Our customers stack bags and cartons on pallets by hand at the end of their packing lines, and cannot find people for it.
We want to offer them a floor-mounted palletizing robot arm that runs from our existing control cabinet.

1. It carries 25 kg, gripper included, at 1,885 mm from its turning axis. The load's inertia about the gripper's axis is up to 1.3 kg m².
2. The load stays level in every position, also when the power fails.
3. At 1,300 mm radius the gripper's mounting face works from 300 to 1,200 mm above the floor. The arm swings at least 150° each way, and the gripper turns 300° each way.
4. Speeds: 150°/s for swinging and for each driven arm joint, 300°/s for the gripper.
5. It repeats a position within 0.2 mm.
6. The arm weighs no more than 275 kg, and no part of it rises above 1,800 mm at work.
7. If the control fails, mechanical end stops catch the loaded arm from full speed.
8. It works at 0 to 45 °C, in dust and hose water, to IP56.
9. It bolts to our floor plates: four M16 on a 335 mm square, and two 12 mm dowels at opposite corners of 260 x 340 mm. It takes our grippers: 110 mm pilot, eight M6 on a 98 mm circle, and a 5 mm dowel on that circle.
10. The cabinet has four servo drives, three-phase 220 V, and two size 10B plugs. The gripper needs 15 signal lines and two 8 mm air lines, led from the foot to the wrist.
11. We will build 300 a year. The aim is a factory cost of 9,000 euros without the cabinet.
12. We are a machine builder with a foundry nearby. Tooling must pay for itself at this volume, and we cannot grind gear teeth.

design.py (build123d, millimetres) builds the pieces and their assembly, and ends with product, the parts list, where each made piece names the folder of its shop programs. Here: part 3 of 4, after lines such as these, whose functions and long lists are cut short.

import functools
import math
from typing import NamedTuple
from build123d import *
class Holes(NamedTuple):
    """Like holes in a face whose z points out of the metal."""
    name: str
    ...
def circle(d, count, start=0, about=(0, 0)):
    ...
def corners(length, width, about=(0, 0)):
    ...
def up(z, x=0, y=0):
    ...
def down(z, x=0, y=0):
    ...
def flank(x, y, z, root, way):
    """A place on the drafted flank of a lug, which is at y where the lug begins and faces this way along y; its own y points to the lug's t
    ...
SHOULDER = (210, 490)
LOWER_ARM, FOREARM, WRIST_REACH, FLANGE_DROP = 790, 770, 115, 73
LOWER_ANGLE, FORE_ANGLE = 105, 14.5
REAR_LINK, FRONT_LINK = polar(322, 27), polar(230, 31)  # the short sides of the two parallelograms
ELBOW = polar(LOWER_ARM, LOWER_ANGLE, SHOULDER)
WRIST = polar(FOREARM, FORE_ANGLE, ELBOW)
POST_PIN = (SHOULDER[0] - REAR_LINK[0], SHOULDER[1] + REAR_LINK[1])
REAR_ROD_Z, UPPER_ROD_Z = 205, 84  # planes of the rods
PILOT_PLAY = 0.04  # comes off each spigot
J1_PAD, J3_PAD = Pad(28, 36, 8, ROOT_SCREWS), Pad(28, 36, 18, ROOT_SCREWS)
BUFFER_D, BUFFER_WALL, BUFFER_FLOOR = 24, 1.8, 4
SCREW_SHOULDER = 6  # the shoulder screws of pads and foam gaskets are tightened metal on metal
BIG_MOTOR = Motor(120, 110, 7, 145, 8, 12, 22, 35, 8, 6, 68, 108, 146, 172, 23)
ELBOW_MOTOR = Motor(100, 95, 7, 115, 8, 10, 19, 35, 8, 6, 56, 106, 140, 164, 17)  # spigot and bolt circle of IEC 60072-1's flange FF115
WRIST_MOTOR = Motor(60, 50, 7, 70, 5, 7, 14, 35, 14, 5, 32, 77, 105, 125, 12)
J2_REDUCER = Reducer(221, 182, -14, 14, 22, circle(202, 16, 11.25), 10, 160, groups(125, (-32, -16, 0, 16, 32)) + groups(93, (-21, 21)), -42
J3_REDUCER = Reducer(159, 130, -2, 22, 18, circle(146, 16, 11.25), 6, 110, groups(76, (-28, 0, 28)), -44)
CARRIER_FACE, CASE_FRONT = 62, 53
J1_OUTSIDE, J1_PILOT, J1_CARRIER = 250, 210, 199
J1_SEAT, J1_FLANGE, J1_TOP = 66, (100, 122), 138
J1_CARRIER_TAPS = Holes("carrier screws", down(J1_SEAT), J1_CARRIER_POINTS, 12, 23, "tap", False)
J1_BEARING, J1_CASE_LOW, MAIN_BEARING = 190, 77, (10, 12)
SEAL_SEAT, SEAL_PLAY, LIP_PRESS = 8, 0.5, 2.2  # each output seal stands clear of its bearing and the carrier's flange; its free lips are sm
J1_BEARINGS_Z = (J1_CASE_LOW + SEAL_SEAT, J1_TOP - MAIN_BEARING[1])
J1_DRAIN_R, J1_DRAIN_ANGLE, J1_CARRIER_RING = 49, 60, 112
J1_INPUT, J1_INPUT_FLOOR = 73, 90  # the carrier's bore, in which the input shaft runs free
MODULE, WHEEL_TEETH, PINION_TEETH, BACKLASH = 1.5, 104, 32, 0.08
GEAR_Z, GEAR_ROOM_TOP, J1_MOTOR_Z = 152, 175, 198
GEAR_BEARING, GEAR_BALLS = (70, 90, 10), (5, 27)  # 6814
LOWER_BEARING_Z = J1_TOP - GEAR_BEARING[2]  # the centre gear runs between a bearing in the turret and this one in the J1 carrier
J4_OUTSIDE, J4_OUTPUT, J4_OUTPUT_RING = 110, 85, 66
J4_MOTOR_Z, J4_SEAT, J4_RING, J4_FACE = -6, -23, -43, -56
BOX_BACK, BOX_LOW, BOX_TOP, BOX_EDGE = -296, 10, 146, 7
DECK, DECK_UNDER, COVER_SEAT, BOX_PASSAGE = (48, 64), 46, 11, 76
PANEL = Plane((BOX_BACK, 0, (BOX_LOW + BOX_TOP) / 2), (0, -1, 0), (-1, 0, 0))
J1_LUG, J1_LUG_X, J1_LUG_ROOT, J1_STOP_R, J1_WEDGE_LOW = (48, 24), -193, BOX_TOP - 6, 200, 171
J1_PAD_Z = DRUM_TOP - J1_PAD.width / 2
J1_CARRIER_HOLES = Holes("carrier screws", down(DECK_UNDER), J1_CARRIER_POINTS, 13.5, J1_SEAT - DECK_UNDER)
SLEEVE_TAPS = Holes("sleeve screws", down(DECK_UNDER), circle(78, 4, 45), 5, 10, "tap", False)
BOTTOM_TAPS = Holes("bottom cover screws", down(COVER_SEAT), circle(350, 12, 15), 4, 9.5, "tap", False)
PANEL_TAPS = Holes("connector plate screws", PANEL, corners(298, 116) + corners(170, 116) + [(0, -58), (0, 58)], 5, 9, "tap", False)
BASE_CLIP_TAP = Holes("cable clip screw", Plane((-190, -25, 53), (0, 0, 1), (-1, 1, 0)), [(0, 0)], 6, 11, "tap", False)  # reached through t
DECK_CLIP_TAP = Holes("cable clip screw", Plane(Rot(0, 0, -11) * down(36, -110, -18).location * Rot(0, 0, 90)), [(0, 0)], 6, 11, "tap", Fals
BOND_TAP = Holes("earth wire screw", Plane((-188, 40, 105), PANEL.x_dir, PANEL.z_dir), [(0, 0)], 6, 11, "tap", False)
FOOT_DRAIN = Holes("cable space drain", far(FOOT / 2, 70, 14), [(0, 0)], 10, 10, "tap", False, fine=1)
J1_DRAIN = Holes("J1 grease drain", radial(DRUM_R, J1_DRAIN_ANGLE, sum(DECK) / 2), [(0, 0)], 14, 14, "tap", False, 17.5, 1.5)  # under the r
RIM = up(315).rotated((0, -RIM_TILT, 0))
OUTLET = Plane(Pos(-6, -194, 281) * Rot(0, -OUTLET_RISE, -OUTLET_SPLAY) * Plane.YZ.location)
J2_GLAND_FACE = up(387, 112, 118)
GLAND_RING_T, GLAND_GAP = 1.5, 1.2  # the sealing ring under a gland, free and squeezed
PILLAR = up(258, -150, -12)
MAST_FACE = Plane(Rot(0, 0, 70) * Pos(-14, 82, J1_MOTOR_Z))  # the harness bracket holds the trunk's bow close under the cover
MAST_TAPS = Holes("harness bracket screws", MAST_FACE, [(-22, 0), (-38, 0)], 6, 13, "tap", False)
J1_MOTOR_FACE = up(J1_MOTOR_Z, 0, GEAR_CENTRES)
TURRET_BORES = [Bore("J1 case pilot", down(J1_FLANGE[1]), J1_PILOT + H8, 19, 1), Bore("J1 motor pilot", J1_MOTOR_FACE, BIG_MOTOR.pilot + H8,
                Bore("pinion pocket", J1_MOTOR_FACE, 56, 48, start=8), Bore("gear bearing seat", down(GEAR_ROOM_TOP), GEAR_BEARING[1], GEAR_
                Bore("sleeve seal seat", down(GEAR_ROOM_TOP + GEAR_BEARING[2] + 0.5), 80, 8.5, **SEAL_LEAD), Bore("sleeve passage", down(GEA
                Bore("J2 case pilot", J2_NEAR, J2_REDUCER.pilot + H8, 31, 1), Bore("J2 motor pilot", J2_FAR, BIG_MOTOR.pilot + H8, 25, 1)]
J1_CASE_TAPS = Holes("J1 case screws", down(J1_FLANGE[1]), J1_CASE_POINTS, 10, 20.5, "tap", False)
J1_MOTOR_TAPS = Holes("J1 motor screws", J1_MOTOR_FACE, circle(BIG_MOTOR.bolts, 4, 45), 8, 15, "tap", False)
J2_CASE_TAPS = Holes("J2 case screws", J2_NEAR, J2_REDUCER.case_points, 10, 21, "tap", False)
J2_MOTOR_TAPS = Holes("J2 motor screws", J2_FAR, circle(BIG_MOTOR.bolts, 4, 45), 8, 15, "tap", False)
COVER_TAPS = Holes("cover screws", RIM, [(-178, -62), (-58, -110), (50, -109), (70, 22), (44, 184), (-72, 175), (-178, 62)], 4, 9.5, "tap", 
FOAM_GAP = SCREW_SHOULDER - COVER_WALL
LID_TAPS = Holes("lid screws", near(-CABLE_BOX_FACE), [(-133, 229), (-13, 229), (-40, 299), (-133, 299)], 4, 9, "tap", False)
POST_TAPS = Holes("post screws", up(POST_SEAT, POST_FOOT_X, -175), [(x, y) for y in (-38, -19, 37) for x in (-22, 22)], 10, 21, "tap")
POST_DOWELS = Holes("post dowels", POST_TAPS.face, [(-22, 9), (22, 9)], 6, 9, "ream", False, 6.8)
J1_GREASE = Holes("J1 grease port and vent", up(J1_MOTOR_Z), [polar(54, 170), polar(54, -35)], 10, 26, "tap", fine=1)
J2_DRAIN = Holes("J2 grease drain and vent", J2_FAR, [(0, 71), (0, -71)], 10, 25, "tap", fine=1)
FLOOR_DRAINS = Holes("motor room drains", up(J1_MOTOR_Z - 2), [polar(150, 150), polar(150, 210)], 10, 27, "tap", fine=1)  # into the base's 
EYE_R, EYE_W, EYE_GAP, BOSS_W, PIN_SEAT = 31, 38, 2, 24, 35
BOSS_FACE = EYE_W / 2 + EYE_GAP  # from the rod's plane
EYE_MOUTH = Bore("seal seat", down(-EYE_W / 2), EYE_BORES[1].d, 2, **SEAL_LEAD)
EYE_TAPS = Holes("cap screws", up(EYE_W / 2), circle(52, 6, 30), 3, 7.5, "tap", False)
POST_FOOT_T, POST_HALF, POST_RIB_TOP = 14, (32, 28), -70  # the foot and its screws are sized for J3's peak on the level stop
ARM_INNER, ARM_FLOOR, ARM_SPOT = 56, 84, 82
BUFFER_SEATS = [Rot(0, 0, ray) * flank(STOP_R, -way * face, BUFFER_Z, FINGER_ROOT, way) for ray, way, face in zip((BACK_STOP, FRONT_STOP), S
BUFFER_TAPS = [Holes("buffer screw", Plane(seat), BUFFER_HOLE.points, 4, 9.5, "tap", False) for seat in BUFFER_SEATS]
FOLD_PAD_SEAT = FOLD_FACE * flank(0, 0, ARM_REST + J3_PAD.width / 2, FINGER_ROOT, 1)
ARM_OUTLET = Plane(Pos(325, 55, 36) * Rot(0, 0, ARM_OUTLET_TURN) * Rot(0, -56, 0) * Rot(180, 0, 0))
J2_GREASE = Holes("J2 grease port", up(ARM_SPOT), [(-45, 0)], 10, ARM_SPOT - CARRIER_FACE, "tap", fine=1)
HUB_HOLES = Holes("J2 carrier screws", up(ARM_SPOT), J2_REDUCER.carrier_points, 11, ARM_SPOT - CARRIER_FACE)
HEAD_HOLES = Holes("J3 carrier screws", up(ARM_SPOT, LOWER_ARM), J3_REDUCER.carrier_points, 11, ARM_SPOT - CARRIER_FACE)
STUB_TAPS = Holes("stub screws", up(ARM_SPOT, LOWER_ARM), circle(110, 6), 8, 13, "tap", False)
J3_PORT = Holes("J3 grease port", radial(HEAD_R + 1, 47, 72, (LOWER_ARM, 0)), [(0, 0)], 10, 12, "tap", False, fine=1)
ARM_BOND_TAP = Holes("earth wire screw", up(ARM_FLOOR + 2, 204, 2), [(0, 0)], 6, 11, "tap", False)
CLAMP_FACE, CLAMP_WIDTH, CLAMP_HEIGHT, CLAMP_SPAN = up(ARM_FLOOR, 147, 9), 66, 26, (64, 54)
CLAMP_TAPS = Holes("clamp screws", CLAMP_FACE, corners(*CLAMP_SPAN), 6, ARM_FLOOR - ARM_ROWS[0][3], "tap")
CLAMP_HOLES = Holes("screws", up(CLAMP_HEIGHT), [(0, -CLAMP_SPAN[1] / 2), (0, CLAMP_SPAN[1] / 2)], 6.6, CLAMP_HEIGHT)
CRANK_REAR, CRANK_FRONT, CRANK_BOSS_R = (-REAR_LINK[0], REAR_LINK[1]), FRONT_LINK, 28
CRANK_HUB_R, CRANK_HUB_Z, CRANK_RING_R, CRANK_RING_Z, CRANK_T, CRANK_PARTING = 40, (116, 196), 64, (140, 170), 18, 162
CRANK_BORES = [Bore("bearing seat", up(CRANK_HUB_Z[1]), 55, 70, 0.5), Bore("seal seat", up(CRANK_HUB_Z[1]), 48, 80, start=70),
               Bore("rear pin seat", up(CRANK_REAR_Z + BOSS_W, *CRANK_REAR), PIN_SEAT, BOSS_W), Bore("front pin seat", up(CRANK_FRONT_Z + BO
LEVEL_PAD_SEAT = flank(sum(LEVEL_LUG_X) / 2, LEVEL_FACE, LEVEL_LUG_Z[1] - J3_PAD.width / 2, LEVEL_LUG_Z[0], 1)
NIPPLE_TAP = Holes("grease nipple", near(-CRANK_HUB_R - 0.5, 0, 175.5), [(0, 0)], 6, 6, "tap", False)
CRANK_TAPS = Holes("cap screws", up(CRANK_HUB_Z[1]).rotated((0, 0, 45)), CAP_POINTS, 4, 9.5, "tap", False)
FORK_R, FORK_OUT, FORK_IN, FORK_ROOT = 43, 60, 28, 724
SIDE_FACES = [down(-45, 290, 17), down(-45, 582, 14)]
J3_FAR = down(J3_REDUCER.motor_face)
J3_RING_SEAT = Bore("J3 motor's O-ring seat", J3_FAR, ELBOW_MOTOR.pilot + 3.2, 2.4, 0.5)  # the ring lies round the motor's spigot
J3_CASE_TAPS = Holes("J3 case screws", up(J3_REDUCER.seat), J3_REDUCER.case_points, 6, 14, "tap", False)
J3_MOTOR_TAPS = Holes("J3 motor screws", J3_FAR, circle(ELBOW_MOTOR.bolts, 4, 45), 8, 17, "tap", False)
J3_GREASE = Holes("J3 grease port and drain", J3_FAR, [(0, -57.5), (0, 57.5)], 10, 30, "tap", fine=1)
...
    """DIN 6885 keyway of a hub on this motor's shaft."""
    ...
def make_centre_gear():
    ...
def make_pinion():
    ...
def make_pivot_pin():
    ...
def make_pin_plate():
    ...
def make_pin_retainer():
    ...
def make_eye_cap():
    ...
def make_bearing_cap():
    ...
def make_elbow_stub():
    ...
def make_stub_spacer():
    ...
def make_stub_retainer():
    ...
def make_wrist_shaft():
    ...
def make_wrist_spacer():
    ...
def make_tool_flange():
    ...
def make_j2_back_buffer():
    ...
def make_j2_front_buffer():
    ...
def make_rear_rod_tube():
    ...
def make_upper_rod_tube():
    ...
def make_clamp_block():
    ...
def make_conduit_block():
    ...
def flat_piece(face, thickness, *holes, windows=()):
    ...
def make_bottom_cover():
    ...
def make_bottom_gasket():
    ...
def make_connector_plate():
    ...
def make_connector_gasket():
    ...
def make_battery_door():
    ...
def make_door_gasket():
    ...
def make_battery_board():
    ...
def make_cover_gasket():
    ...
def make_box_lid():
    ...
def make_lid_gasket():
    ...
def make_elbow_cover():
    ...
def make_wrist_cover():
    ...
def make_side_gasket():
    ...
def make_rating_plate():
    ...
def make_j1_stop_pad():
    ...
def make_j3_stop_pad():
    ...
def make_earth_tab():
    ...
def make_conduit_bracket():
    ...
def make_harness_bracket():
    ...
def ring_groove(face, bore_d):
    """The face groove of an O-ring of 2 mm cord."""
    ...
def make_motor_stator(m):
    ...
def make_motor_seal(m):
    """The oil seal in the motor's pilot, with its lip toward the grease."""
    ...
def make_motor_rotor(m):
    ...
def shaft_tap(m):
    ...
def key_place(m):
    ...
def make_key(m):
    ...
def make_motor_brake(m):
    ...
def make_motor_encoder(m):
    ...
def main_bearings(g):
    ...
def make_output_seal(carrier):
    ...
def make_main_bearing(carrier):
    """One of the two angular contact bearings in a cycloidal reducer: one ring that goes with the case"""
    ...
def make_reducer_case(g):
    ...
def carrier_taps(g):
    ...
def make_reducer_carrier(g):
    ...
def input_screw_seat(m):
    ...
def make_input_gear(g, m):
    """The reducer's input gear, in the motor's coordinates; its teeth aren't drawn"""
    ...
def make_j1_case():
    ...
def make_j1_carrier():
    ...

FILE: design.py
def make_j1_input_shaft():
    """It comes loose with the reducer, and slides in from above. It runs on two 6814 bearings, which hold it endwise; the teeth on its tail aren't drawn"""
    seat, tip = GEAR_BEARING[0] / 2 + BEARING_FIT, GEAR_ROOM_TOP + GEAR_BEARING[2]
    pilot, tail, foot = (WHEEL_BORE - PILOT_PLAY) / 2, GEAR_BEARING[0] / 2 - 0.5, J1_INPUT_FLOOR + 1
    with BuildPart() as shaft:
        revolve(half_section([(31.5, foot), (tail, foot, 1), (tail, LOWER_BEARING_Z - 2), (seat, LOWER_BEARING_Z), (seat, J1_TOP), (pilot, J1_TOP, 0.3), (pilot, J1_TOP + 2),
                              (50, J1_TOP + 2), (50, GEAR_Z), (pilot, GEAR_Z), (pilot, GEAR_ROOM_TOP, 0.3), (seat, GEAR_ROOM_TOP), (seat, tip, 0.5), (31.5, tip)]), Axis.Z)
        drill(WHEEL_TAPS)
    return shaft.part


def gear_bearing_ring(outer):
    """A ring of one of the centre gear's two ball bearings; the balls go with the inner one, without their cage"""
    (bore_d, outside, width), (ball, count) = GEAR_BEARING, GEAR_BALLS
    pitch = (bore_d + outside) / 4
    land, seat = (pitch + 0.3 * ball, outside / 2) if outer else (pitch - 0.3 * ball, bore_d / 2)
    with BuildPart() as ring:
        revolve(half_section([(land, 0), (seat, 0, 0.6), (seat, width, 0.6), (land, width)]), Axis.Z)
        with Locations((0, 0, width / 2)):
            if outer:
                Torus(pitch, ball / 2 + 0.02, mode=Mode.SUBTRACT)
            else:
                with PolarLocations(pitch, count):
                    Sphere(ball / 2)
    return ring.part


def make_j4_flexspline():
    """The hat-shaped flexspline with the outer ring of the crossed roller bearing."""
    r = (J4_OUTSIDE - PILOT_PLAY) / 2
    with BuildPart() as spline:
        revolve(half_section([(30.5, J4_SEAT), (r, J4_SEAT, 0.5), (r, J4_RING, 0.5), (43, J4_RING), (43, -38), (46.5, -34.5), (43, -31), (43, J4_SEAT - 2), (31.3, J4_SEAT - 2), (31.3, -53), (30.5, -53)]), Axis.Z)
        drill(Holes("screws", down(J4_RING), J4_RING_TAPS.points, 4.5, J4_SEAT - J4_RING))
        ring_groove(up(J4_SEAT), 90)
    return spline.part


def make_j4_circular_spline():
    r = (J4_OUTPUT - PILOT_PLAY) / 2
    with BuildPart() as spline:
        revolve(half_section([(33, -26), (42.9, -26), (42.9, -31), (46.4, -34.5), (42.9, -38), (42.9, J4_RING), (r, J4_RING), (r, J4_FACE, 0.5), (31.4, J4_FACE), (31.4, -42), (33, -42)]), Axis.Z)
        drill(J4_OUTPUT_TAPS)
        ring_groove(down(J4_FACE), J4_OUTPUT_RING)
    return spline.part


def make_j4_wave_generator():
    """The oval cam with its thin bearing, drawn round"""
    m = WRIST_MOTOR
    with BuildPart() as cam:
        revolve(half_section([(m.shaft / 2, -m.collar, 0.5), (13, -m.collar), (13, -37), (30.4, -37), (30.4, -46, 0.5), (5, -46), (5, -41), (2.75, -41), (2.75, -35.5), (m.shaft / 2, -35.5)]), Axis.Z)
        cut_keyway(m, -35.5, -m.collar)
    return cam.part


def make_bearing_cup(b):
    slope = math.tan(math.radians(b.angle))
    with BuildPart() as cup:
        revolve(half_section([(0.04 - b.apex * slope, 0), (b.outside / 2, 0, 0.7), (b.outside / 2, b.cup), (0.04 + (b.cup - b.apex) * slope, b.cup)]), Axis.Z)
    return cup.part


def make_bearing_cone(b):
    half = math.radians(b.angle - b.lean)  # the roller's own taper
    slope, long = math.tan(math.radians(b.lean) - half), 0.68 * b.cone
    low, high = b.width - 0.87 * b.cone, b.width - 0.19 * b.cone
    r_low, r_high = (low - b.apex) * slope + 0.2, (high - b.apex) * slope + 0.2
    with BuildPart() as cone:
        revolve(half_section([(b.bore / 2, b.width - b.cone, 0.5), (r_low + 0.1 * b.roller, b.width - b.cone), (r_low + 0.1 * b.roller, low), (r_low, low), (r_high, high),
                              (r_high + 0.3 * b.roller, high), (r_high + 0.3 * b.roller, b.width), (b.bore / 2, b.width, 0.7)]), Axis.Z)
        with Locations(*[Rot(0, 0, 360 * (k + 0.5) / b.rollers) * Pos(0, 0, b.apex) * Rot(0, b.lean, 0) * Pos(0, 0, b.reach) for k in range(b.rollers)]):
            Cone((b.reach - long / 2) * math.tan(half), (b.reach + long / 2) * math.tan(half), long)
    return cone.part


def make_shaft_seal(shaft, outside, w=7, dust_lip=True):
    r, h = shaft / 2, (outside - shaft) / 2
    ring = [(0.93, 0), (1, 0.1), (1, 0.9), (0.93, 1), (0.76, 1), (0.72, 0.95), (0.72, 0.28)]
    lip = [(0.3, 0.28), (0.3, 0.56), (0.4, 0.66), (0.36, 0.88), (0.23, 0.95), (0, 0.72), (0.2, 0.28), *([(0, 0.1), (0, 0.04)] if dust_lip else []), (0.22, 0)]
    with BuildPart() as seal:
        revolve(half_section([(r + a * h, b * w) for a, b in ring] + [(r + a * w, b * w) for a, b in lip]), Axis.Z)
    return seal.part


def make_crank_seal(w=7):
    """Its one lip points out of the hub: it lets surplus grease out, and no water in."""
    return down(w) * make_shaft_seal(2 * STUB_TRACK, CRANK_BORES[1].d, w, dust_lip=False)


def make_o_ring(bore_d):
    with BuildPart() as ring:
        Torus(bore_d / 2 + 1, 1)
    return ring.part


def hexagon(across, z=0):
    return up(z) * outline(circle(across / math.cos(math.radians(30)), 6))


@functools.cache
def make_screw(standard, d, length):
    head = {"ISO4762": {3: 5.5, 4: 7, 5: 8.5, 6: 10, 8: 13, 10: 16, 12: 18}[d], "ISO7380": 1.9 * d, "ISO10642": 2.24 * d}[standard] / 2
    top = {"ISO4762": d, "ISO7380": 0.55 * d, "ISO10642": 0}[standard]
    key = {3: 2.5, 4: 3, 5: 4, 6: 5, 8: 6, 10: 8, 12: 10}[d] if standard == "ISO4762" else {3: 2, 4: 2.5, 5: 3, 6: 4}[d]
    shape = {"ISO4762": [(d / 2, 0), (head, 0), (head, top, d / 10)], "ISO7380": [(d / 2, 0), (head, 0), (head, 0.15 * top), (0.8 * head, 0.6 * top), (0.42 * head, top)],
             "ISO10642": [(d / 2, d / 2 - head), (head, 0)]}[standard]
    with BuildPart() as screw:
        revolve(half_section([(0, -length), (d / 2, -length, min(d / 10, 0.6)), *shape, (0, top)]), Axis.Z)
        extrude(hexagon(key, top), -0.45 * d, mode=Mode.SUBTRACT)
    return screw.part


def make_dowel():
    return turned([(0, 0), (3, 0, 0.6), (3, 16, 0.6), (0, 16)])


def make_shim(bore_d, outside):
    return flat_piece(disc(outside / 2), SHIM_T, windows=[disc(bore_d / 2)])


def make_lock_washer():
    return flat_piece(disc(5.5), LOCK_WASHER_T, windows=[disc(3.2)])  # without its teeth


def make_pinion_washer():
    return turned([(4.5, 0), (14, 0), (14, 3), (4.5, 3)])


def make_taper_plug(d=10, length=8):
    """It seals in its thread, whose taper of 1 in 16 isn't drawn"""
    with BuildPart() as plug:
        revolve(half_section([(0, -length), (d / 2, -length, 0.5), (d / 2, 0, 0.5), (0, 0)]), Axis.Z)
        extrude(hexagon(d / 2), -length / 2, mode=Mode.SUBTRACT)
    return plug.part


def make_shoulder_screw():
    with BuildPart() as screw:
        revolve(half_section([(0, -8), (2, -8, 0.4), (2, -2), (1.5, -2), (1.5, 0), (2.5, 0), (2.5, SCREW_SHOULDER), (4.5, SCREW_SHOULDER), (4.5, SCREW_SHOULDER + 4, 0.4), (0, SCREW_SHOULDER + 4)]), Axis.Z)
        extrude(hexagon(2.5, SCREW_SHOULDER + 4), -2, mode=Mode.SUBTRACT)
    return screw.part


def make_plug_ring():
    return flat_piece(disc(7), 1, windows=[disc(5.1)])


def make_sleeve_liner():
    r, _, lead = SLEEVE[0]
    return turned([(r - 1.5, 14), (r + LINER_PRESS / 2, 14, 0.5), (r + LINER_PRESS / 2, lead - LINER_PRESS / 2), (r + lead, 0), (r + 4, 0), (r + 4, -1.5), (r + 1.4, -1.5), (r - 1.5, 1.4)])


def make_conduit_boot():
    """Its ribs lie in the conduit's corrugations and its collar behind the block. Its insert has a hole for each cable and hose, drawn as one bore"""
    inside, outside, (back, front) = CONDUIT_D / 2, CONDUIT_GRIP / 2, BOOT_COLLAR
    ribs = [p for z in (24, 20, 16) for p in ((inside, z + 1), (inside - 1.8, z + 0.6), (inside - 1.8, z - 0.6), (inside, z - 1))]
    return turned([(inside, -10), (outside + BOOT_SQUEEZE, -10, 1), (outside + BOOT_SQUEEZE, back), (outside + 3, back), (outside + 3, front), (outside, front), (outside, 39, 3),
                   (ARM_BUNDLE_D / 2, 39), (ARM_BUNDLE_D / 2, 28), (inside, 28), *ribs])


def make_boot_clamp():
    """Drawn closed, in the boot's rubber"""
    r = CONDUIT_GRIP / 2 - BAND_SQUEEZE
    return flat_piece(disc(r + 0.8) + rectangle(6, 9, 1.5, (-r - 1, 0)), BOOT_BAND[1] - BOOT_BAND[0], windows=[disc(r), rectangle(2, 7, 0.7, (-r - 2.1, 0))])


def make_gland_ring(thread):
    return flat_piece(disc(thread / 2 + 2.5), GLAND_RING_T, windows=[disc(thread / 2)])


def make_clamp_washer():
    return flat_piece(disc(6), WASHER_T, windows=[disc(3.2)])


def make_hub_plug():
    with BuildPart() as plug:
        revolve(half_section([(0, -8), (5, -8, 0.5), (5, 0), (7, 0), (7, 3, 0.5), (0, 3)]), Axis.Z)
        extrude(hexagon(5, 3), -5, mode=Mode.SUBTRACT)
    return plug.part


def make_grease_nipple():
    with BuildPart() as nipple:
        revolve(half_section([(0, -4), (3, -4, 0.5), (3, 1), (2.4, 4), (2.4, 6), (3.25, 7.5), (3.25, 9), (1.5, 10.5), (0, 10.5)]), Axis.Z)
        extrude(hexagon(7), 3)
    return nipple.part


def make_standoff():
    with BuildPart() as standoff:
        extrude(hexagon(5.5), STANDOFF)
        extrude(disc(1.5), -3)
        extrude(up(STANDOFF) * disc(1.5), -6, mode=Mode.SUBTRACT)
    return standoff.part


def threaded_fitting(thread, inside, across, body, length, way):
    """A hollow fitting: thread below the seat, hexagon and round body above."""
    with BuildPart() as fitting:
        revolve(half_section([(0, -inside), (thread / 2, -inside, 0.8), (thread / 2, 0), (body / 2, 0), (body / 2, length, 1.5), (0, length)]), Axis.Z)
        extrude(hexagon(across), 4)
        if way:
            Cylinder(way / 2, 100, mode=Mode.SUBTRACT)
    return fitting.part


def make_conduit_fitting():
    """Its slit rubber insert has a hole for each cable and hose, drawn as one bore"""
    with BuildPart() as fitting:
        add(threaded_fitting(32, 10, 41, 38, 16, 26))
        extrude(up(2) * disc(CONDUIT_D / 2), 14, mode=Mode.SUBTRACT)
    return fitting.part


def make_gland(thread, cable):
    """Its rubber insert has a hole for each of the two cables, drawn as one bore"""
    return threaded_fitting(thread, 7, thread + 5, thread + 2, 20, cable)


def make_air_fitting():
    return threaded_fitting(16, 14, 19, 14, 13, 8)


def make_wrist_socket():
    with BuildPart() as socket:
        add(threaded_fitting(20, 10, 24, 21, 15, 0))
        extrude(up(15) * disc(8.5), -8, mode=Mode.SUBTRACT)
        drill(Holes("contacts", up(7), circle(13, 11) + circle(6, 5), 1, 4))
    return socket.part


def make_m12_socket(contacts):
    """It has the pins: the plug, which comes from the drive, has shrouded female contacts."""
    with BuildPart() as socket:
        add(threaded_fitting(16, 10, 19, 12, 13, 0))
        extrude(up(13) * disc(4.9), -9, mode=Mode.SUBTRACT)
        with BuildSketch(up(4)):
            with PolarLocations(2.75, contacts):
                Circle(0.5)
        extrude(amount=6)
    return socket.part


def make_user_socket():
    with BuildPart() as socket:
        extrude(rectangle(42, 42, 4), 4)
        revolve(half_section([(0, -14), (13.5, -14), (13.5, 0), (15.5, 0), (15.5, 14, 0.5), (13, 14), (13, 6), (0, 6)]), Axis.Z)
        drill(Holes("screws", up(4), corners(32, 32), 4.5, 4), Holes("contacts", up(6), circle(20, 11) + circle(9, 5), 1.5, 4))
    return socket.part


def make_main_socket(pins):
    """A size 10B bulkhead housing, in one with its insert and its flange gasket"""
    with BuildPart() as socket:
        extrude(rectangle(43, 93, 4), 4)
        extrude(rectangle(43, 73, 5), 26)
        for way in (1, -1):
            extrude(Plane.YZ * disc(3, (way * LEVER_PIVOT[0], LEVER_PIVOT[1])), 25, both=True)
        extrude(up(26) * rectangle(35, 65, 3), -14, mode=Mode.SUBTRACT)
        extrude(rectangle(34, 64, 3), -14)
        for d, points in pins.items():
            with Locations(*[up(12, *p) for p in points]):
                Cylinder(d / 2, 8, align=(Align.CENTER, Align.CENTER, Align.MIN))
        drill(Holes("screws", up(4), corners(32, 83), 4.5, 4))
    return socket.part


def make_socket_lever():
    with BuildPart() as lever:
        extrude(Plane.YZ * outline([(15, 6, 4), (32, 6, 6), (58, 30, 4), (60, 46, 2), (52, 47, 2), (47, 37, 4), (34, 36, 3), (30, 52, 3), (13, 52, 3), (20, 40, 2), (15, 24, 3)]), 24.5, both=True)
        extrude(outline(corners(43.4, 100)), 60, mode=Mode.SUBTRACT)
        extrude(Plane.YZ * disc(3, LEVER_PIVOT), 25, both=True, mode=Mode.SUBTRACT)
    return lever.part


def clip_centre(d):
    return -d / 2 - 6.5, 0, d / 2 + 2.5


def make_p_clip(d):
    x, _, z = clip_centre(d)
    with BuildPart() as clip:
        with BuildSketch(Plane.XZ):
            with Locations((x, z)):
                Circle(z - 1)
            Polygon((x, 0), (7, 0), (7, 2), (x, 2), align=None)
            with Locations((x, z)):
                Circle(d / 2, mode=Mode.SUBTRACT)
        extrude(amount=7.5, both=True)
        Cylinder(3.2, 4, mode=Mode.SUBTRACT)
    return clip.part


def make_saddle(d):
    rise = CLAMP_AXIS - CLAMP_HEIGHT
    with BuildPart() as saddle:
        with BuildSketch(Plane.YZ):
            with Locations((0, rise)):
                Circle(d / 2 + 2)
            Rectangle(CLAMP_WIDTH, 4)
            with Locations((0, rise)):
                Circle(d / 2, mode=Mode.SUBTRACT)
            Rectangle(80, 40, align=(Align.CENTER, Align.MAX), mode=Mode.SUBTRACT)
        extrude(amount=8, both=True)
        drill(CLAMP_HOLES._replace(face=up(2)))
    return saddle.part


# ---------------------------------------------------------------- places

def side(point, angle=0, z=0):
    """The place of a piece that lies in the arm's plane."""
    return Location(Plane.XZ) * Pos(*point, z) * Rot(0, 0, angle)


def plus(a, b):
    return a[0] + b[0], a[1] + b[1]


def on(place, holes, lift=0):
    return [place * p for p in holes.places(lift)]


def spot(place, x=0, y=0, z=0):
    return [round(v, 2) for v in (place * Pos(x, y, z)).position]


def heading(place, x=0, y=0, z=0):
    return [round(v, 4) for v in ((place * Pos(x, y, z)).position - place.position).normalized()]


HERE, FLIP = Location(), Rot(180, 0, 0)

AT_SHOULDER, AT_ARM, AT_CRANK, AT_FORE, AT_POST = side(SHOULDER), side(SHOULDER, LOWER_ANGLE), side(ELBOW), side(ELBOW, FORE_ANGLE), side(POST_PIN)
AT_HEAD, AT_FORK, AT_WRIST = AT_ARM * Pos(LOWER_ARM, 0), AT_FORE * Pos(FOREARM, 0), Pos(WRIST[0], 0, WRIST[1])
AT_J4 = AT_WRIST * Pos(WRIST_REACH, 0)
AT_MOTORS = [J1_MOTOR_FACE.location * Rot(0, 0, 180), AT_SHOULDER * Pos(0, 0, J2_REDUCER.motor_face) * FLIP * Rot(0, 0, -90), AT_FORE * J3_FAR.location, AT_WRIST * J4_MOTOR_FACE.location * Rot(0, 0, 90)]
MOTORS = [BIG_MOTOR, BIG_MOTOR, ELBOW_MOTOR, WRIST_MOTOR]
AT_PINION = AT_MOTORS[0] * Pos(0, 0, GEAR_Z - J1_MOTOR_Z)
AT_WHEEL = Rot(0, 0, 180 / WHEEL_TEETH)
AT_REAR_ROD, AT_UPPER_ROD = side(POST_PIN, LOWER_ANGLE, REAR_ROD_Z), side(plus(ELBOW, CRANK_FRONT), FORE_ANGLE, UPPER_ROD_Z)
AT_EYES = [AT_REAR_ROD, AT_REAR_ROD * Pos(LOWER_ARM, 0) * Rot(0, 180, 0), AT_UPPER_ROD * FLIP, AT_UPPER_ROD * Pos(FOREARM, 0) * Rot(0, 0, 180)]
AT_PINS = [side(POST_PIN, 0, REAR_ROD_Z), side(plus(ELBOW, CRANK_REAR), 0, REAR_ROD_Z) * FLIP, side(plus(ELBOW, CRANK_FRONT), 0, UPPER_ROD_Z) * FLIP, side(plus(WRIST, FRONT_LINK), 0, UPPER_ROD_Z)]
AT_PIN_PLATES = [pin * Pos(0, 0, -BOSS_FACE - BOSS_W) * FLIP for pin in AT_PINS]
AT_ROD_BEARINGS = [eye * Pos(0, 0, EYE_SHOULDER) * turn for eye in AT_EYES for turn in (HERE, Pos(0, 0, 2 * SMALL_T) * FLIP)]
AT_CHEEKS = [AT_FORK, AT_FORK * FLIP]
AT_CAPS = [AT_CRANK * CRANK_TAPS.face.location] + [cheek * Pos(0, 0, FORK_OUT) for cheek in AT_CHEEKS]
AT_STUB = AT_HEAD * Pos(0, 0, ARM_SPOT)
AT_PIVOT_BEARINGS = [AT_STUB * Pos(0, 0, STUB_SHOULDER)] + [cap * Pos(0, 0, -6) * FLIP for cap in AT_CAPS]
AT_PANEL, AT_LID = (face.offset(GASKET_GAP).location for face in (PANEL, LID_TAPS.face))
AT_BOTTOM = BOTTOM_TAPS.face.offset(SCREW_SHOULDER - BOTTOM_T).location
AT_SOCKETS = [AT_PANEL * Pos(*p, PLATE_T) for p in (*SOCKET_POINTS, USER_POINT)]
AT_DOOR = AT_PANEL * DOOR_TAPS.face.offset(GASKET_GAP).location
AT_BOARD = AT_DOOR * BOARD_TAPS.face.offset(STANDOFF).location
AT_SIDE_COVERS = [AT_FORE * face.offset(GASKET_GAP).location for face in SIDE_FACES]
AT_BRACKET = AT_FORE * BRACKET_FACE.location
AT_FITTINGS = [OUTLET.offset(GLAND_GAP).location, AT_ARM * ARM_OUTLET.location, *on(AT_BRACKET, BRACKET_HOLES[1])]
AT_BULKHEAD = on(AT_SIDE_COVERS[0], ELBOW_COVER_TAPS[1])
AT_AIR = on(AT_PANEL, AIR_TAPS) + on(AT_SIDE_COVERS[1], WRIST_COVER_TAPS[1]) + AT_BULKHEAD[:2]
AT_ELBOW_SOCKETS = AT_BULKHEAD[2:] + on(AT_SIDE_COVERS[0], ELBOW_COVER_TAPS[0])
AT_WRIST_SOCKET, AT_J4_GLAND_RING = on(AT_SIDE_COVERS[1], WRIST_COVER_TAPS[0])
AT_J2_GLAND, AT_J4_GLAND = (seat * Pos(0, 0, GLAND_GAP) for seat in (J2_GLAND_FACE.location, AT_J4_GLAND_RING))
AT_CLIPS = [BASE_CLIP_TAP.face.location, DECK_CLIP_TAP.face.location, on(MAST_FACE.location, MAST_HOLES[1])[0] * Rot(0, 0, -104), PILLAR.location * Rot(0, 0, 180),
            AT_WRIST * WRIST_CLIP_TAP.face.location * Rot(0, 0, -90)]
AT_BONDS = [BOND_TAP.face.location, AT_PANEL * PLATE_BOND_TAP.face.location, AT_ARM * ARM_BOND_TAP.face.location]
AT_GREASE_PLUGS = J1_GREASE.places() + J2_DRAIN.places() + on(AT_ARM, J3_PORT, -2.5) + on(AT_FORE, J3_GREASE) + [p for port in J4_PORTS for p in on(AT_WRIST, port, -0.5)]
AT_STUB_RETAINERS = [AT_STUB * Pos(0, 0, STUB_CLAMP)] + [cheek * Pos(0, 0, WRIST_CLAMP) for cheek in AT_CHEEKS]
AT_CLAMP = AT_ARM * CLAMP_FACE.location
AT_SADDLES = [AT_CLAMP * Pos(way * CLAMP_SPAN[0] / 2, 0, CLAMP_HEIGHT) for way in (-1, 1)]
AT_BOOT = AT_CLAMP * Pos(-CLAMP_SPAN[0] / 2, 0, CLAMP_AXIS) * Rot(0, 90, 0)
AT_J1_PADS = [flank(-J1_STOP_R, way * J1_LUG[1] / 2, J1_PAD_Z, J1_LUG_ROOT, way) for way in (1, -1)]
AT_BUFFERS, AT_J3_PADS = [AT_ARM * seat for seat in BUFFER_SEATS], [AT_ARM * FOLD_PAD_SEAT, AT_FORE * LEVEL_PAD_SEAT]
AT_PAD_SCREWS = [Pos(p.position) * Rot(turn, 0, 0) * Pos(0, 0, 0.05) for pad, turn in zip(AT_J1_PADS, (-90, 90)) for p in J1_PAD.taps(pad).places()]
AT_PAD_SCREWS += [p for place in AT_J3_PADS for p in J3_PAD.taps(place).places()]

BLUE, DARK, BLACK, ZINC = "#2a62c8 paint", "#4a4b4d paint", "blackened steel", "zinc steel"
DUCTILE, CAST_ALU, ALU, ALLOY, SHEET, MILD = "ductile iron", "aluminium A356", "aluminium 6061-T6", "alloy steel 42CrMo4", "steel DC01", "mild steel S235"
GEAR_STEEL, RUBBER, FOAM, POLYURETHANE = ("case-hardening steel 16MnCr5", "steel"), ("rubber NBR", "black rubber"), ("foam", "black rubber"), ("TPU", "#2a62c8 plastic")
MADE = {"Base": (DUCTILE, BLUE), "Turret": (DUCTILE, BLUE), "Post": (DUCTILE, BLUE), "Lower arm": (DUCTILE, BLUE), "Bell crank": (DUCTILE, BLUE), "Forearm": (CAST_ALU, BLUE),
        "Wrist housing": (CAST_ALU, BLUE), "Rod eye": ("cast steel", BLUE), "Rear rod tube": (MILD, BLUE), "Upper rod tube": (MILD, BLUE), "Turret cover": ("ABS", "#3c3d40 plastic"),
        "Cable sleeve": ("steel C45", BLACK), "Centre gear": GEAR_STEEL, "Pinion": GEAR_STEEL, "Pivot pin": (ALLOY, BLACK), "Pin plate": ("steel C45", BLUE), "Pin retainer": ("steel C45", BLACK),
        "Eye cap": (ALU, BLUE), "Bearing cap": (ALU, BLUE), "Elbow stub": (ALLOY, BLUE), "Stub spacer": ("steel C45", BLACK), "Stub retainer": ("steel C45", BLACK),
        "Wrist shaft": (ALLOY, BLACK), "Wrist spacer": (ALLOY, BLACK), "Tool flange": ("steel C45", BLACK), "Clamp block": (ALU, "black paint"),
        "Bottom cover": (SHEET, ZINC), "Connector plate": (MILD, ZINC), "Battery door": (MILD, ZINC), "Earth tab": (SHEET, ZINC), "Box lid": (SHEET, "#5c5d5f paint"),
        "Elbow cover": ("aluminium 5052-H32", BLUE), "Wrist cover": ("aluminium 5052-H32", BLUE), "Conduit bracket": (MILD, "black paint"), "Rating plate": ("aluminium 5052-H32", DARK),
        "Bottom gasket": FOAM, "Connector gasket": RUBBER, "Door gasket": RUBBER, "Lid gasket": RUBBER, "Side gasket": RUBBER, "Cover gasket": FOAM,
        "J1 stop pad": POLYURETHANE, "J2 back buffer": (MILD, BLUE), "J3 stop pad": POLYURETHANE, "Battery board": ("FR4", "green"), "Harness bracket": (MILD, ZINC), "Conduit block": (ALU, "black paint"),
        "J2 front buffer": (MILD, BLUE)}
# name: standard, thread, length, finish, places. Blackened and painted cap screws are class 12.9, zinc-plated ones 8.8
SCREWS = {
    "J1 carrier screw": ("ISO4762", 12, 40, BLACK, J1_CARRIER_HOLES.places()),
    "J1 case screw": ("ISO4762", 10, 40, BLACK, J1_CASE_TAPS.places(J1_FLANGE[1] - J1_FLANGE[0])),
    "Centre gear screw": ("ISO4762", 5, 25, BLACK, on(AT_WHEEL, WHEEL_TAPS, WHEEL_W)),
    "Sleeve screw": ("ISO4762", 5, 12, BLACK, SLEEVE_TAPS.places(5)),
    "Pinion screw": ("ISO4762", 8, 20, BLACK, [AT_PINION * Pos(0, 0, PINION_RECESS - 3) * FLIP]),
    "Motor screw": ("ISO4762", 8, 25, BLACK, J1_MOTOR_TAPS.places(BIG_MOTOR.flange) + J2_MOTOR_TAPS.places(BIG_MOTOR.flange) + on(AT_FORE, J3_MOTOR_TAPS, ELBOW_MOTOR.flange)),
    "J2 case screw": ("ISO4762", 10, 40, BLUE, J2_CASE_TAPS.places(J2_REDUCER.flange)),
    "J2 gear screw": ("ISO4762", 8, 40, BLACK, [AT_MOTORS[1] * Pos(0, 0, input_screw_seat(BIG_MOTOR)) * FLIP]),
    "J2 carrier screw": ("ISO4762", 10, 35, BLUE, on(AT_ARM, HUB_HOLES)),
    "Buffer screw": ("ISO4762", 4, 12, BLACK, [p for taps in BUFFER_TAPS for p in on(AT_ARM, taps, BUFFER_FLOOR)]),
    "J3 case screw": ("ISO4762", 6, 30, BLUE, on(AT_FORE, J3_CASE_TAPS, J3_REDUCER.flange)),
    "J3 gear screw": ("ISO4762", 6, 40, BLACK, [AT_MOTORS[2] * Pos(0, 0, input_screw_seat(ELBOW_MOTOR)) * FLIP]),
    "J3 carrier screw": ("ISO4762", 10, 35, BLACK, on(AT_ARM, HEAD_HOLES)),
    "J4 motor screw": ("ISO4762", 5, 16, BLACK, on(AT_WRIST, J4_MOTOR_TAPS, WRIST_MOTOR.flange)),
    "J4 cam screw": ("ISO4762", 5, 16, BLACK, [AT_MOTORS[3] * Pos(0, 0, -41) * FLIP]),
    "J4 ring screw": ("ISO4762", 4, 30, ZINC, on(AT_WRIST, J4_RING_TAPS, J4_SEAT - J4_RING)),
    "Flange screw": ("ISO4762", 4, 20, BLACK, on(AT_J4, J4_OUTPUT_TAPS, FLANGE_HOLES[0].depth)),
    "Stub screw": ("ISO4762", 8, 35, BLUE, on(AT_ARM, STUB_TAPS, STUB_FLANGE)),
    "Post screw": ("ISO4762", 10, 35, BLUE, POST_TAPS.places(POST_FOOT_T)),
    "Retainer screw": ("ISO10642", 6, 16, BLACK, [pin * Pos(0, 0, PIN_CLAMP + RETAINER_T) for pin in AT_PINS] + [place * Pos(0, 0, RETAINER_T) for place in AT_STUB_RETAINERS]),
    "Pin plate screw": ("ISO10642", 4, 12, BLUE, [p for plate in AT_PIN_PLATES for p in on(plate, clear_of(PIN_TAPS, CAP_T))]),
    "Eye cap screw": ("ISO10642", 3, 10, BLUE, [p for eye in AT_EYES for p in on(eye, EYE_TAPS, CAP_T)]),
    "Bearing cap screw": ("ISO10642", 4, 12, BLUE, [p for cap in AT_CAPS for p in on(cap, clear_of(CRANK_TAPS, CAP_T))]),
    "Lid screw": ("ISO7380", 4, 10, BLACK, LID_TAPS.places(GASKET_GAP + LID_T)),
    "Panel screw": ("ISO4762", 5, 12, BLACK, PANEL_TAPS.places(GASKET_GAP + PLATE_T)),
    "Socket screw": ("ISO7380", 4, 10, ZINC, on(AT_PANEL, SOCKET_TAPS, 4) + on(AT_PANEL, TAB_TAPS, LID_T)),
    "Door screw": ("ISO7380", 4, 10, ZINC, on(AT_PANEL, DOOR_TAPS, GASKET_GAP + DOOR_T)),
    "Board screw": ("ISO7380", 3, 6, ZINC, on(AT_DOOR, BOARD_TAPS, STANDOFF + BOARD[2])),
    "Side cover screw": ("ISO4762", 4, 12, BLACK, [p for taps in SIDE_TAPS for p in on(AT_FORE, taps, GASKET_GAP + PLATE_T)]),
    "Clamp screw": ("ISO4762", 6, 40, ZINC, on(AT_ARM, CLAMP_TAPS, CLAMP_HEIGHT + 2 + WASHER_T)),
    "Bracket screw": ("ISO4762", 6, 16, BLACK, on(AT_FORE, BRACKET_TAPS, PLATE_T) + MAST_TAPS.places(PLATE_T)),
    "Clip screw": ("ISO4762", 6, 10, ZINC, [clip * Pos(0, 0, 2) for clip in AT_CLIPS]),
    "Earth screw": ("ISO4762", 6, 8, ZINC, [place * Pos(0, 0, LUG_T + LOCK_WASHER_T) for place in AT_BONDS]),
}


def screws(name):
    return [place * make_screw(*SCREWS[name][:3]) for place in SCREWS[name][4]]


def each(name, count=None, lot=0):
    """The names of a piece's copies: all of a screw's, or the lot-th so many."""
    count = count or len(SCREWS[name][4])
    return [f"{name}-{lot * count + k + 1}" for k in range(count)]


if __name__ == "__main__":
    big_stator, big_rotor, big_brake, big_encoder = make_motor_stator(BIG_MOTOR), make_motor_rotor(BIG_MOTOR), make_motor_brake(BIG_MOTOR), make_motor_encoder(BIG_MOTOR)
    j1_bearing, j2_bearing, j3_bearing = make_main_bearing(J1_BEARING), make_main_bearing(J2_REDUCER.carrier), make_main_bearing(J3_REDUCER.carrier)
    rod_eye, pivot_pin, pin_plate, pin_retainer, eye_cap, bearing_cap = make_rod_eye(), make_pivot_pin(), make_pin_plate(), make_pin_retainer(), make_eye_cap(), make_bearing_cap()
    rod_cup, rod_cone, pivot_cup, pivot_cone = make_bearing_cup(SMALL_BEARING), make_bearing_cone(SMALL_BEARING), make_bearing_cup(LARGE_BEARING), make_bearing_cone(LARGE_BEARING)
    shoulder_screw = make_shoulder_screw()
    assembly = Compound(children=[
        HERE * make_base(),  # Base-1
        BOTTOM_TAPS.face.location * make_bottom_gasket(),  # Bottom gasket-1
        AT_BOTTOM * make_bottom_cover(),  # Bottom cover-1
        PANEL.location * make_connector_gasket(),  # Connector gasket-1
        AT_PANEL * make_connector_plate(),  # Connector plate-1
        AT_SOCKETS[0] * make_main_socket(POWER_PINS),  # Power socket-1
        AT_SOCKETS[1] * make_main_socket(SIGNAL_PINS),  # Signal socket-1
        *[AT_SOCKETS[0] * Rot(0, 0, turn) * make_socket_lever() for turn in (0, 180)],  # Power socket lever
        *[AT_SOCKETS[1] * Rot(0, 0, turn) * make_socket_lever() for turn in (0, 180)],  # Signal socket lever
        AT_SOCKETS[2] * make_user_socket(),  # User socket-1
        *[place * make_air_fitting() for place in AT_AIR],  # Air fitting
        AT_PANEL * TAB_TAPS.face.location * Pos(TAB_CORNER, 0) * make_earth_tab(),  # Earth tab-1
        AT_PANEL * DOOR_TAPS.face.location * make_door_gasket(),  # Door gasket-1
        AT_DOOR * make_battery_door(),  # Battery door-1
        *[place * make_standoff() for place in on(AT_DOOR, BOARD_TAPS)],  # Standoff
        AT_BOARD * make_battery_board(),  # Battery board-1
        Pos(-255, -92, BOX_TOP) * make_rating_plate(),  # Rating plate-1
        *[place * make_j1_stop_pad() for place in AT_J1_PADS],  # J1 stop pad
        Pos(0, 0, DECK_UNDER) * make_cable_sleeve(),  # Cable sleeve-1
        *[face.location * make_sleeve_liner() for face in (up(DECK_UNDER + SLEEVE[0][1]), down(DECK_UNDER + SLEEVE[-1][1]))],  # Sleeve liner
        J1_DRAIN.places(-1.5)[0] * make_taper_plug(J1_DRAIN.d, 10),  # J1 drain plug-1
        *[place * make_taper_plug() for place in FLOOR_DRAINS.places() + FOOT_DRAIN.places(-0.5)],  # Drain filter
        Pos(0, 0, DECK_UNDER + 1.2) * make_o_ring(64),  # O-ring 64-1
        HERE * make_j1_carrier(),  # J1 reducer carrier-1
        HERE * make_j1_case(),  # J1 reducer case-1
        *[Pos(0, 0, z) * j1_bearing for z in J1_BEARINGS_Z],  # J1 main bearing
        Pos(0, 0, J1_CASE_LOW + SEAL_PLAY) * make_output_seal(J1_BEARING),  # J1 output seal-1
        AT_WHEEL * make_j1_input_shaft(),  # J1 reducer input shaft-1
        AT_WHEEL * Pos(0, 0, GEAR_Z) * make_centre_gear(),  # Centre gear-1
        Pos(0, 0, GEAR_ROOM_TOP) * gear_bearing_ring(outer=False),  # Gear bearing inner ring-1
        Pos(0, 0, GEAR_ROOM_TOP) * gear_bearing_ring(outer=True),  # Gear bearing outer ring-1
        Pos(0, 0, LOWER_BEARING_Z) * gear_bearing_ring(outer=False),  # Gear bearing inner ring-2
        Pos(0, 0, LOWER_BEARING_Z) * gear_bearing_ring(outer=True),  # Gear bearing outer ring-2
        AT_PINION * make_pinion(),  # Pinion-1
        AT_PINION * Pos(0, 0, PINION_RECESS - 3) * make_pinion_washer(),  # Pinion washer-1
        Pos(0, 0, J1_FLANGE[1] - RING_SINK) * make_o_ring(J1_PILOT + 2),  # O-ring 212-1
        HERE * make_turret(),  # Turret-1
        TURRET_BORES[4].face.offset(-TURRET_BORES[4].depth).location * make_shaft_seal(2 * SLEEVE_TRACK, 80, 8),  # Sleeve seal-1
        RIM.location * make_cover_gasket(),  # Cover gasket-1
        RIM.offset(FOAM_GAP).location * make_turret_cover(),  # Turret cover-1
        LID_TAPS.face.location * make_lid_gasket(),  # Lid gasket-1
        AT_LID * make_box_lid(),  # Box lid-1
        AT_BUFFERS[0] * make_j2_back_buffer(),  # J2 back buffer-1
        AT_BUFFERS[1] * make_j2_front_buffer(),  # J2 front buffer-1
        *[place * big_stator for place in AT_MOTORS[:2]],  # Main motor stator
        *[place * big_rotor for place in AT_MOTORS[:2]],  # Main motor rotor
        *[place * big_brake for place in AT_MOTORS[:2]],  # Main motor brake
        *[place * big_encoder for place in AT_MOTORS[:2]],  # Main motor encoder
        *[place * make_motor_seal(BIG_MOTOR) for place in AT_MOTORS[:2]],  # Main motor seal
        *[place * Pos(0, 0, RING_SINK) * make_o_ring(BIG_MOTOR.pilot + 2) for place in AT_MOTORS[:2]],  # O-ring 112
        Pos(0, 0, J1_SEAT + RING_SINK) * make_o_ring(J1_CARRIER_RING),  # O-ring 112-3
        *[place * key_place(m) * make_key(m) for place, m in zip(AT_MOTORS, MOTORS[:3])],  # Motor key
        AT_SHOULDER * make_reducer_case(J2_REDUCER),  # J2 reducer case-1
        AT_ARM * make_reducer_carrier(J2_REDUCER),  # J2 reducer carrier-1
        *[AT_SHOULDER * Pos(0, 0, z) * j2_bearing for z in main_bearings(J2_REDUCER)],  # J2 main bearing
        AT_SHOULDER * down(CASE_FRONT - SEAL_PLAY).location * make_output_seal(J2_REDUCER.carrier),  # J2 output seal-1
        AT_MOTORS[1] * make_input_gear(J2_REDUCER, BIG_MOTOR),  # J2 input gear-1
        AT_SHOULDER * Pos(0, 0, J2_REDUCER.seat + RING_SINK) * make_o_ring(J2_REDUCER.pilot + 2),  # O-ring 184-1
        AT_ARM * Pos(0, 0, CARRIER_FACE - RING_SINK) * make_o_ring(J2_REDUCER.carrier - 12),  # O-ring 148-1
        AT_ARM * make_lower_arm(),  # Lower arm-1
        AT_SADDLES[0] * Pos(0, 0, -CLAMP_HEIGHT) * make_conduit_block(),  # Conduit block-1
        AT_SADDLES[1] * Pos(0, 0, -CLAMP_HEIGHT) * make_clamp_block(),  # Clamp block-1
        AT_BOOT * make_conduit_boot(),  # Conduit boot-1
        AT_BOOT * Pos(0, 0, BOOT_BAND[0]) * make_boot_clamp(),  # Boot clamp-1
        *[place * make_clamp_washer() for place in on(AT_ARM, CLAMP_TAPS, CLAMP_HEIGHT + 2)],  # Clamp washer
        OUTLET.location * make_gland_ring(32),  # Conduit sealing ring-1
        AT_SADDLES[0] * make_saddle(CONDUIT_GRIP),  # Conduit saddle-1
        AT_SADDLES[1] * make_saddle(ARM_BUNDLE_D),  # Cable saddle-1
        *[place * make_conduit_fitting() for place in AT_FITTINGS],  # Conduit fitting

        AT_HEAD * make_reducer_carrier(J3_REDUCER),  # J3 reducer carrier-1
        AT_FORE * make_reducer_case(J3_REDUCER),  # J3 reducer case-1
        *[AT_FORE * Pos(0, 0, z) * j3_bearing for z in main_bearings(J3_REDUCER)],  # J3 main bearing
        AT_FORE * down(CASE_FRONT - SEAL_PLAY).location * make_output_seal(J3_REDUCER.carrier),  # J3 output seal-1
        AT_MOTORS[2] * make_input_gear(J3_REDUCER, ELBOW_MOTOR),  # J3 input gear-1
        AT_FORE * Pos(0, 0, J3_REDUCER.seat + RING_SINK) * make_o_ring(J3_REDUCER.pilot + 2),  # O-ring 132-1
        AT_HEAD * Pos(0, 0, CARRIER_FACE - RING_SINK) * make_o_ring(J3_REDUCER.carrier - 12),  # O-ring 98-1
        AT_MOTORS[2] * Pos(0, 0, -J3_RING_SEAT.depth / 2) * make_o_ring(ELBOW_MOTOR.pilot),  # O-ring 95-1
        AT_MOTORS[2] * make_motor_stator(ELBOW_MOTOR),  # J3 motor stator-1
        AT_MOTORS[2] * make_motor_rotor(ELBOW_MOTOR),  # J3 motor rotor-1
        AT_MOTORS[2] * make_motor_brake(ELBOW_MOTOR),  # J3 motor brake-1
        AT_MOTORS[2] * make_motor_encoder(ELBOW_MOTOR),  # J3 motor encoder-1
        AT_MOTORS[2] * make_motor_seal(ELBOW_MOTOR),  # J3 motor seal-1
        AT_FORE * make_forearm(),  # Forearm-1
        *[place * make_j3_stop_pad() for place in AT_J3_PADS],  # J3 stop pad
        AT_BRACKET * make_conduit_bracket(),  # Conduit bracket-1
        *[AT_FORE * face.location * make_side_gasket() for face in SIDE_FACES],  # Side gasket
        AT_SIDE_COVERS[0] * make_elbow_cover(),  # Elbow cover-1
        AT_SIDE_COVERS[1] * make_wrist_cover(),  # Wrist cover-1
        AT_WRIST_SOCKET * make_wrist_socket(),  # Wrist socket-1
        AT_ELBOW_SOCKETS[0] * make_m12_socket(8),  # Elbow encoder socket-1
        AT_ELBOW_SOCKETS[1] * make_m12_socket(6),  # Elbow power socket-1
        AT_ELBOW_SOCKETS[2] * make_wrist_socket(),  # Elbow user socket-1
        J2_GLAND_FACE.location * make_gland_ring(25),  # J2 sealing ring-1
        AT_J2_GLAND * make_gland(25, 17),  # J2 cable gland-1
        AT_J4_GLAND_RING * make_gland_ring(20),  # J4 sealing ring-1
        AT_J4_GLAND * make_gland(20, 12),  # J4 cable gland-1
        MAST_FACE.location * make_harness_bracket(),  # Harness bracket-1
        *[place * make_p_clip(TRUNK_D) for place in AT_CLIPS[:4]],  # Harness clip
        AT_CLIPS[4] * make_p_clip(WRIST_LEAD_D),  # Wrist clip-1
        *[place * make_taper_plug() for place in AT_GREASE_PLUGS],  # Grease plug
        on(AT_ARM, J2_GREASE)[0] * make_plug_ring(),  # Hub plug ring-1
        on(AT_ARM, J2_GREASE, 1)[0] * make_hub_plug(),  # Hub plug-1
        AT_WRIST * make_wrist_housing(),  # Wrist housing-1
        AT_FORK * make_wrist_shaft(),  # Wrist shaft-1
        *[cheek * Pos(0, 0, TONGUE_HALF) * make_wrist_spacer() for cheek in AT_CHEEKS],  # Wrist spacer
        *[cheek * Pos(0, 0, FORK_IN + 1) * make_shaft_seal(2 * WRIST_TRACK, 55) for cheek in AT_CHEEKS],  # Wrist seal
        AT_MOTORS[3] * make_motor_stator(WRIST_MOTOR),  # J4 motor stator-1
        AT_MOTORS[3] * make_motor_rotor(WRIST_MOTOR),  # J4 motor rotor-1
        AT_MOTORS[3] * make_motor_brake(WRIST_MOTOR),  # J4 motor brake-1
        AT_MOTORS[3] * make_motor_encoder(WRIST_MOTOR),  # J4 motor encoder-1
        AT_MOTORS[3] * make_motor_seal(WRIST_MOTOR),  # J4 motor seal-1
        AT_MOTORS[3] * key_place(WRIST_MOTOR) * make_key(WRIST_MOTOR),  # J4 motor key-1
        AT_MOTORS[3] * make_j4_wave_generator(),  # J4 wave generator-1
        AT_J4 * make_j4_flexspline(),  # J4 flexspline-1
        AT_MOTORS[3] * Pos(0, 0, RING_SINK) * make_o_ring(WRIST_MOTOR.pilot + 2),  # O-ring 52-1
        AT_J4 * Pos(0, 0, J4_SEAT - RING_SINK) * make_o_ring(90),  # O-ring 90-1
        AT_J4 * make_j4_circular_spline(),  # J4 circular spline-1
        AT_J4 * Pos(0, 0, J4_FACE + RING_SINK) * make_o_ring(J4_OUTPUT_RING),  # O-ring 66-1
        AT_J4 * Pos(0, 0, -FLANGE_DROP) * make_tool_flange(),  # Tool flange-1
        AT_POST * make_post(),  # Post-1
        *[place * make_dowel() for place in POST_DOWELS.places(-8)],  # Post dowel
        AT_STUB * make_elbow_stub(),  # Elbow stub-1
        AT_STUB * Pos(0, 0, STUB_SHOULDER + LARGE_T) * make_stub_spacer(),  # Stub spacer-1
        *[place * make_stub_retainer() for place in AT_STUB_RETAINERS],  # Stub retainer
        AT_CRANK * make_bell_crank(),  # Bell crank-1
        AT_CRANK * Pos(0, 0, CRANK_HUB_Z[0]) * make_crank_seal(),  # Crank seal-1
        AT_CRANK * NIPPLE_TAP.face.location * make_grease_nipple(),  # Grease nipple-1
        *[place * pivot_cup for place in AT_PIVOT_BEARINGS],  # Pivot bearing cup
        *[place * pivot_cone for place in AT_PIVOT_BEARINGS],  # Pivot bearing cone
        *[cup * FLIP * make_shim(45, 55) for cup in AT_PIVOT_BEARINGS[1:]],  # Pivot shim
        *[place * bearing_cap for place in AT_CAPS],  # Bearing cap
        AT_REAR_ROD * make_rear_rod_tube(),  # Rear rod tube-1
        AT_UPPER_ROD * make_upper_rod_tube(),  # Upper rod tube-1
        *[place * rod_eye for place in AT_EYES],  # Rod eye
        *[place * Pos(0, 0, -EYE_W / 2) * make_shaft_seal(2 * PIN_TRACK, EYE_MOUTH.d, 6) for place in AT_EYES],  # Rod seal
        *[place * rod_cup for place in AT_ROD_BEARINGS],  # Rod bearing cup
        *[place * rod_cone for place in AT_ROD_BEARINGS],  # Rod bearing cone
        *[cup * FLIP * make_shim(28, 40) for cup in AT_ROD_BEARINGS[1::2]],  # Rod shim
        *[place * EYE_TAPS.face.location * eye_cap for place in AT_EYES],  # Eye cap
        *[place * pivot_pin for place in AT_PINS],  # Pivot pin
        *[place * Pos(0, 0, PIN_CLAMP) * pin_retainer for place in AT_PINS],  # Pin retainer
        *[place * pin_plate for place in AT_PIN_PLATES],  # Pin plate
        *screws("J1 carrier screw"),  # J1 carrier screw
        *screws("J1 case screw"),  # J1 case screw
        *screws("Centre gear screw"),  # Centre gear screw
        *screws("Sleeve screw"),  # Sleeve screw
        *screws("Pinion screw"),  # Pinion screw
        *screws("Motor screw"),  # Motor screw
        *screws("J2 case screw"),  # J2 case screw
        *screws("J2 gear screw"),  # J2 gear screw
        *screws("J2 carrier screw"),  # J2 carrier screw
        *screws("Buffer screw"),  # Buffer screw
        *screws("J3 case screw"),  # J3 case screw
        *screws("J3 gear screw"),  # J3 gear screw
        *screws("J3 carrier screw"),  # J3 carrier screw
        *screws("J4 motor screw"),  # J4 motor screw
        *screws("J4 cam screw"),  # J4 cam screw
        *screws("J4 ring screw"),  # J4 ring screw
        *screws("Flange screw"),  # Flange screw
        *screws("Stub screw"),  # Stub screw
        *screws("Post screw"),  # Post screw
        *screws("Retainer screw"),  # Retainer screw
        *screws("Pin plate screw"),  # Pin plate screw
        *screws("Eye cap screw"),  # Eye cap screw
        *screws("Bearing cap screw"),  # Bearing cap screw
        *[place * shoulder_screw for place in COVER_TAPS.places()],  # Cover screw
        *[place * shoulder_screw for place in AT_PAD_SCREWS],  # Pad screw
        *screws("Lid screw"),  # Lid screw
        *[place * shoulder_screw for place in BOTTOM_TAPS.places()],  # Bottom screw
        *screws("Panel screw"),  # Panel screw
        *screws("Socket screw"),  # Socket screw
        *screws("Door screw"),  # Door screw
        *screws("Board screw"),  # Board screw
        *screws("Side cover screw"),  # Side cover screw
        *screws("Clamp screw"),  # Clamp screw
        *screws("Bracket screw"),  # Bracket screw
        *screws("Clip screw"),  # Clip screw
        *[place * Pos(0, 0, LUG_T) * make_lock_washer() for place in AT_BONDS],  # Earth lock washer
        *screws("Earth screw"),  # Earth screw
    ])

    # ------------------------------------------------------------ pieces
    pieces = {name: {"folder": name.lower().replace(" ", "_"), "material": material, "finish": finish} for name, (material, finish) in MADE.items()}
    pieces |= {name: {"bought": f"{standard} M{d}x{length}", "finish": finish} for name, (standard, d, length, finish, _) in SCREWS.items()}
    pieces |= {f"O-ring {d}": {"bought": f"ORING {d}x2", "material": "rubber NBR"} for d in (52, 64, 66, 90, 95, 98, 112, 132, 148, 184, 212)}
    # Thread lock holds the screws that turn or have a short grip, and seals those whose holes lead into a closed room.
    # The faces that the J2 and J3 carrier screws clamp take a liquid flange sealant, which isn't a piece
    for name in (f"{what} screw" for what in ("Pinion", "Centre gear", "J2 gear", "J3 gear", "J4 cam", "Flange", "Retainer", "Pin plate", "Bracket", "Post", "Socket", "Door", "Buffer")):
        pieces[name]["bought"] += " with thread lock"
    pieces |= {"Post dowel": {"bought": "ISO2338 6x16"}, "Clamp washer": {"bought": "ISO7089 M6", "finish": ZINC}}

    def buy(name, sold_as, grams, finish="steel", material="steel", threads=()):
        pieces[name] = {"bought": sold_as, "grams": grams, "finish": finish, "material": material, **({"threads": threads} if threads else {})}

    def tapped(h):
        return [{"male": False, "d": h.d, "pitch": h.pitch, "from": spot(p), "to": spot(p, z=-h.depth)} for p in h.places()]

    def stud(d, pitch, length):
        return [{"male": True, "d": d, "pitch": pitch, "from": [0, 0, 0], "to": [0, 0, -length]}]

    for name, m, rating, brake, grams, stack in (("Main", BIG_MOTOR, "3 kW 18 A 9.55 N m", 16, (5600, 2300, 1700, 300), "black paint"), ("J3", ELBOW_MOTOR, "2 kW 6.37 N m", 8, (3800, 1500, 1050, 250), "black paint"),
                                                 ("J4", WRIST_MOTOR, "400 W 1.27 N m", 1.3, (800, 420, 380, 100), "#8e1c3c paint")):
        sold_as = f"AC servo motor {m.frame} frame 220 V {rating} 3000 rpm (5000 at most), IP66 and IP67, with FKM shaft oil seal, 24 V brake {brake} N m, multi-turn absolute encoder and male sockets"
        buy(f"{name} motor stator", sold_as, grams[0], stack)
        buy(f"{name} motor rotor", sold_as, grams[1], threads=tapped(shaft_tap(m)))
        buy(f"{name} motor brake", sold_as, grams[2], "black paint")
        buy(f"{name} motor encoder", sold_as, grams[3], "black paint", "aluminium")
        buy(f"{name} motor seal", sold_as, 10, "black rubber", "rubber FKM")
    sold_as = "hollow cycloidal reducer size 100C, 36.75 to 1, 980 N m, with output seal and angular contact main bearings for a moment of 2450 N m"
    buy("J1 reducer case", sold_as, 5800)
    buy("J1 reducer carrier", sold_as, 11700, threads=tapped(J1_CARRIER_TAPS))
    buy("J1 reducer input shaft", sold_as, 1180, threads=tapped(WHEEL_TAPS))
    buy("J1 main bearing", sold_as, 500, "ground steel")
    buy("J1 output seal", sold_as, 90, "black rubber", "rubber")
    for name, g, sold_as, grams in (("J2", J2_REDUCER, "cycloidal reducer size 125N, 121 to 1, 1225 N m, with output seal and angular contact main bearings for a moment of 3430 N m", (5100, 7650, 400, 350, 75)),
                                    ("J3", J3_REDUCER, "cycloidal reducer size 42N, 105 to 1, 412 N m, with output seal and angular contact main bearings for a moment of 1660 N m", (2600, 2800, 270, 360, 50))):
        buy(f"{name} reducer case", sold_as, grams[0], BLUE)
        buy(f"{name} reducer carrier", sold_as, grams[1], threads=tapped(carrier_taps(g)))
        buy(f"{name} main bearing", sold_as, grams[2], "ground steel")
        buy(f"{name} input gear", sold_as, grams[3])
        buy(f"{name} output seal", sold_as, grams[4], "black rubber", "rubber")
    sold_as = "strain wave reducer, hat unit 25, 80 to 1, 63 N m, with sealed crossed roller bearing"
    buy("J4 flexspline", sold_as, 600, "black paint")
    buy("J4 circular spline", sold_as, 560, BLACK, threads=tapped(J4_OUTPUT_TAPS))
    buy("J4 wave generator", sold_as, 240)
    for name, sold_as, grams in (("Rod", "taper roller bearing 30203, 17 x 40 x 13.25", (25, 50)), ("Pivot", "taper roller bearing 32006, 30 x 55 x 17", (60, 110))):
        buy(f"{name} bearing cup", sold_as, grams[0], "ground steel", "bearing steel 100Cr6")
        buy(f"{name} bearing cone", sold_as, grams[1], "ground steel", "bearing steel 100Cr6")
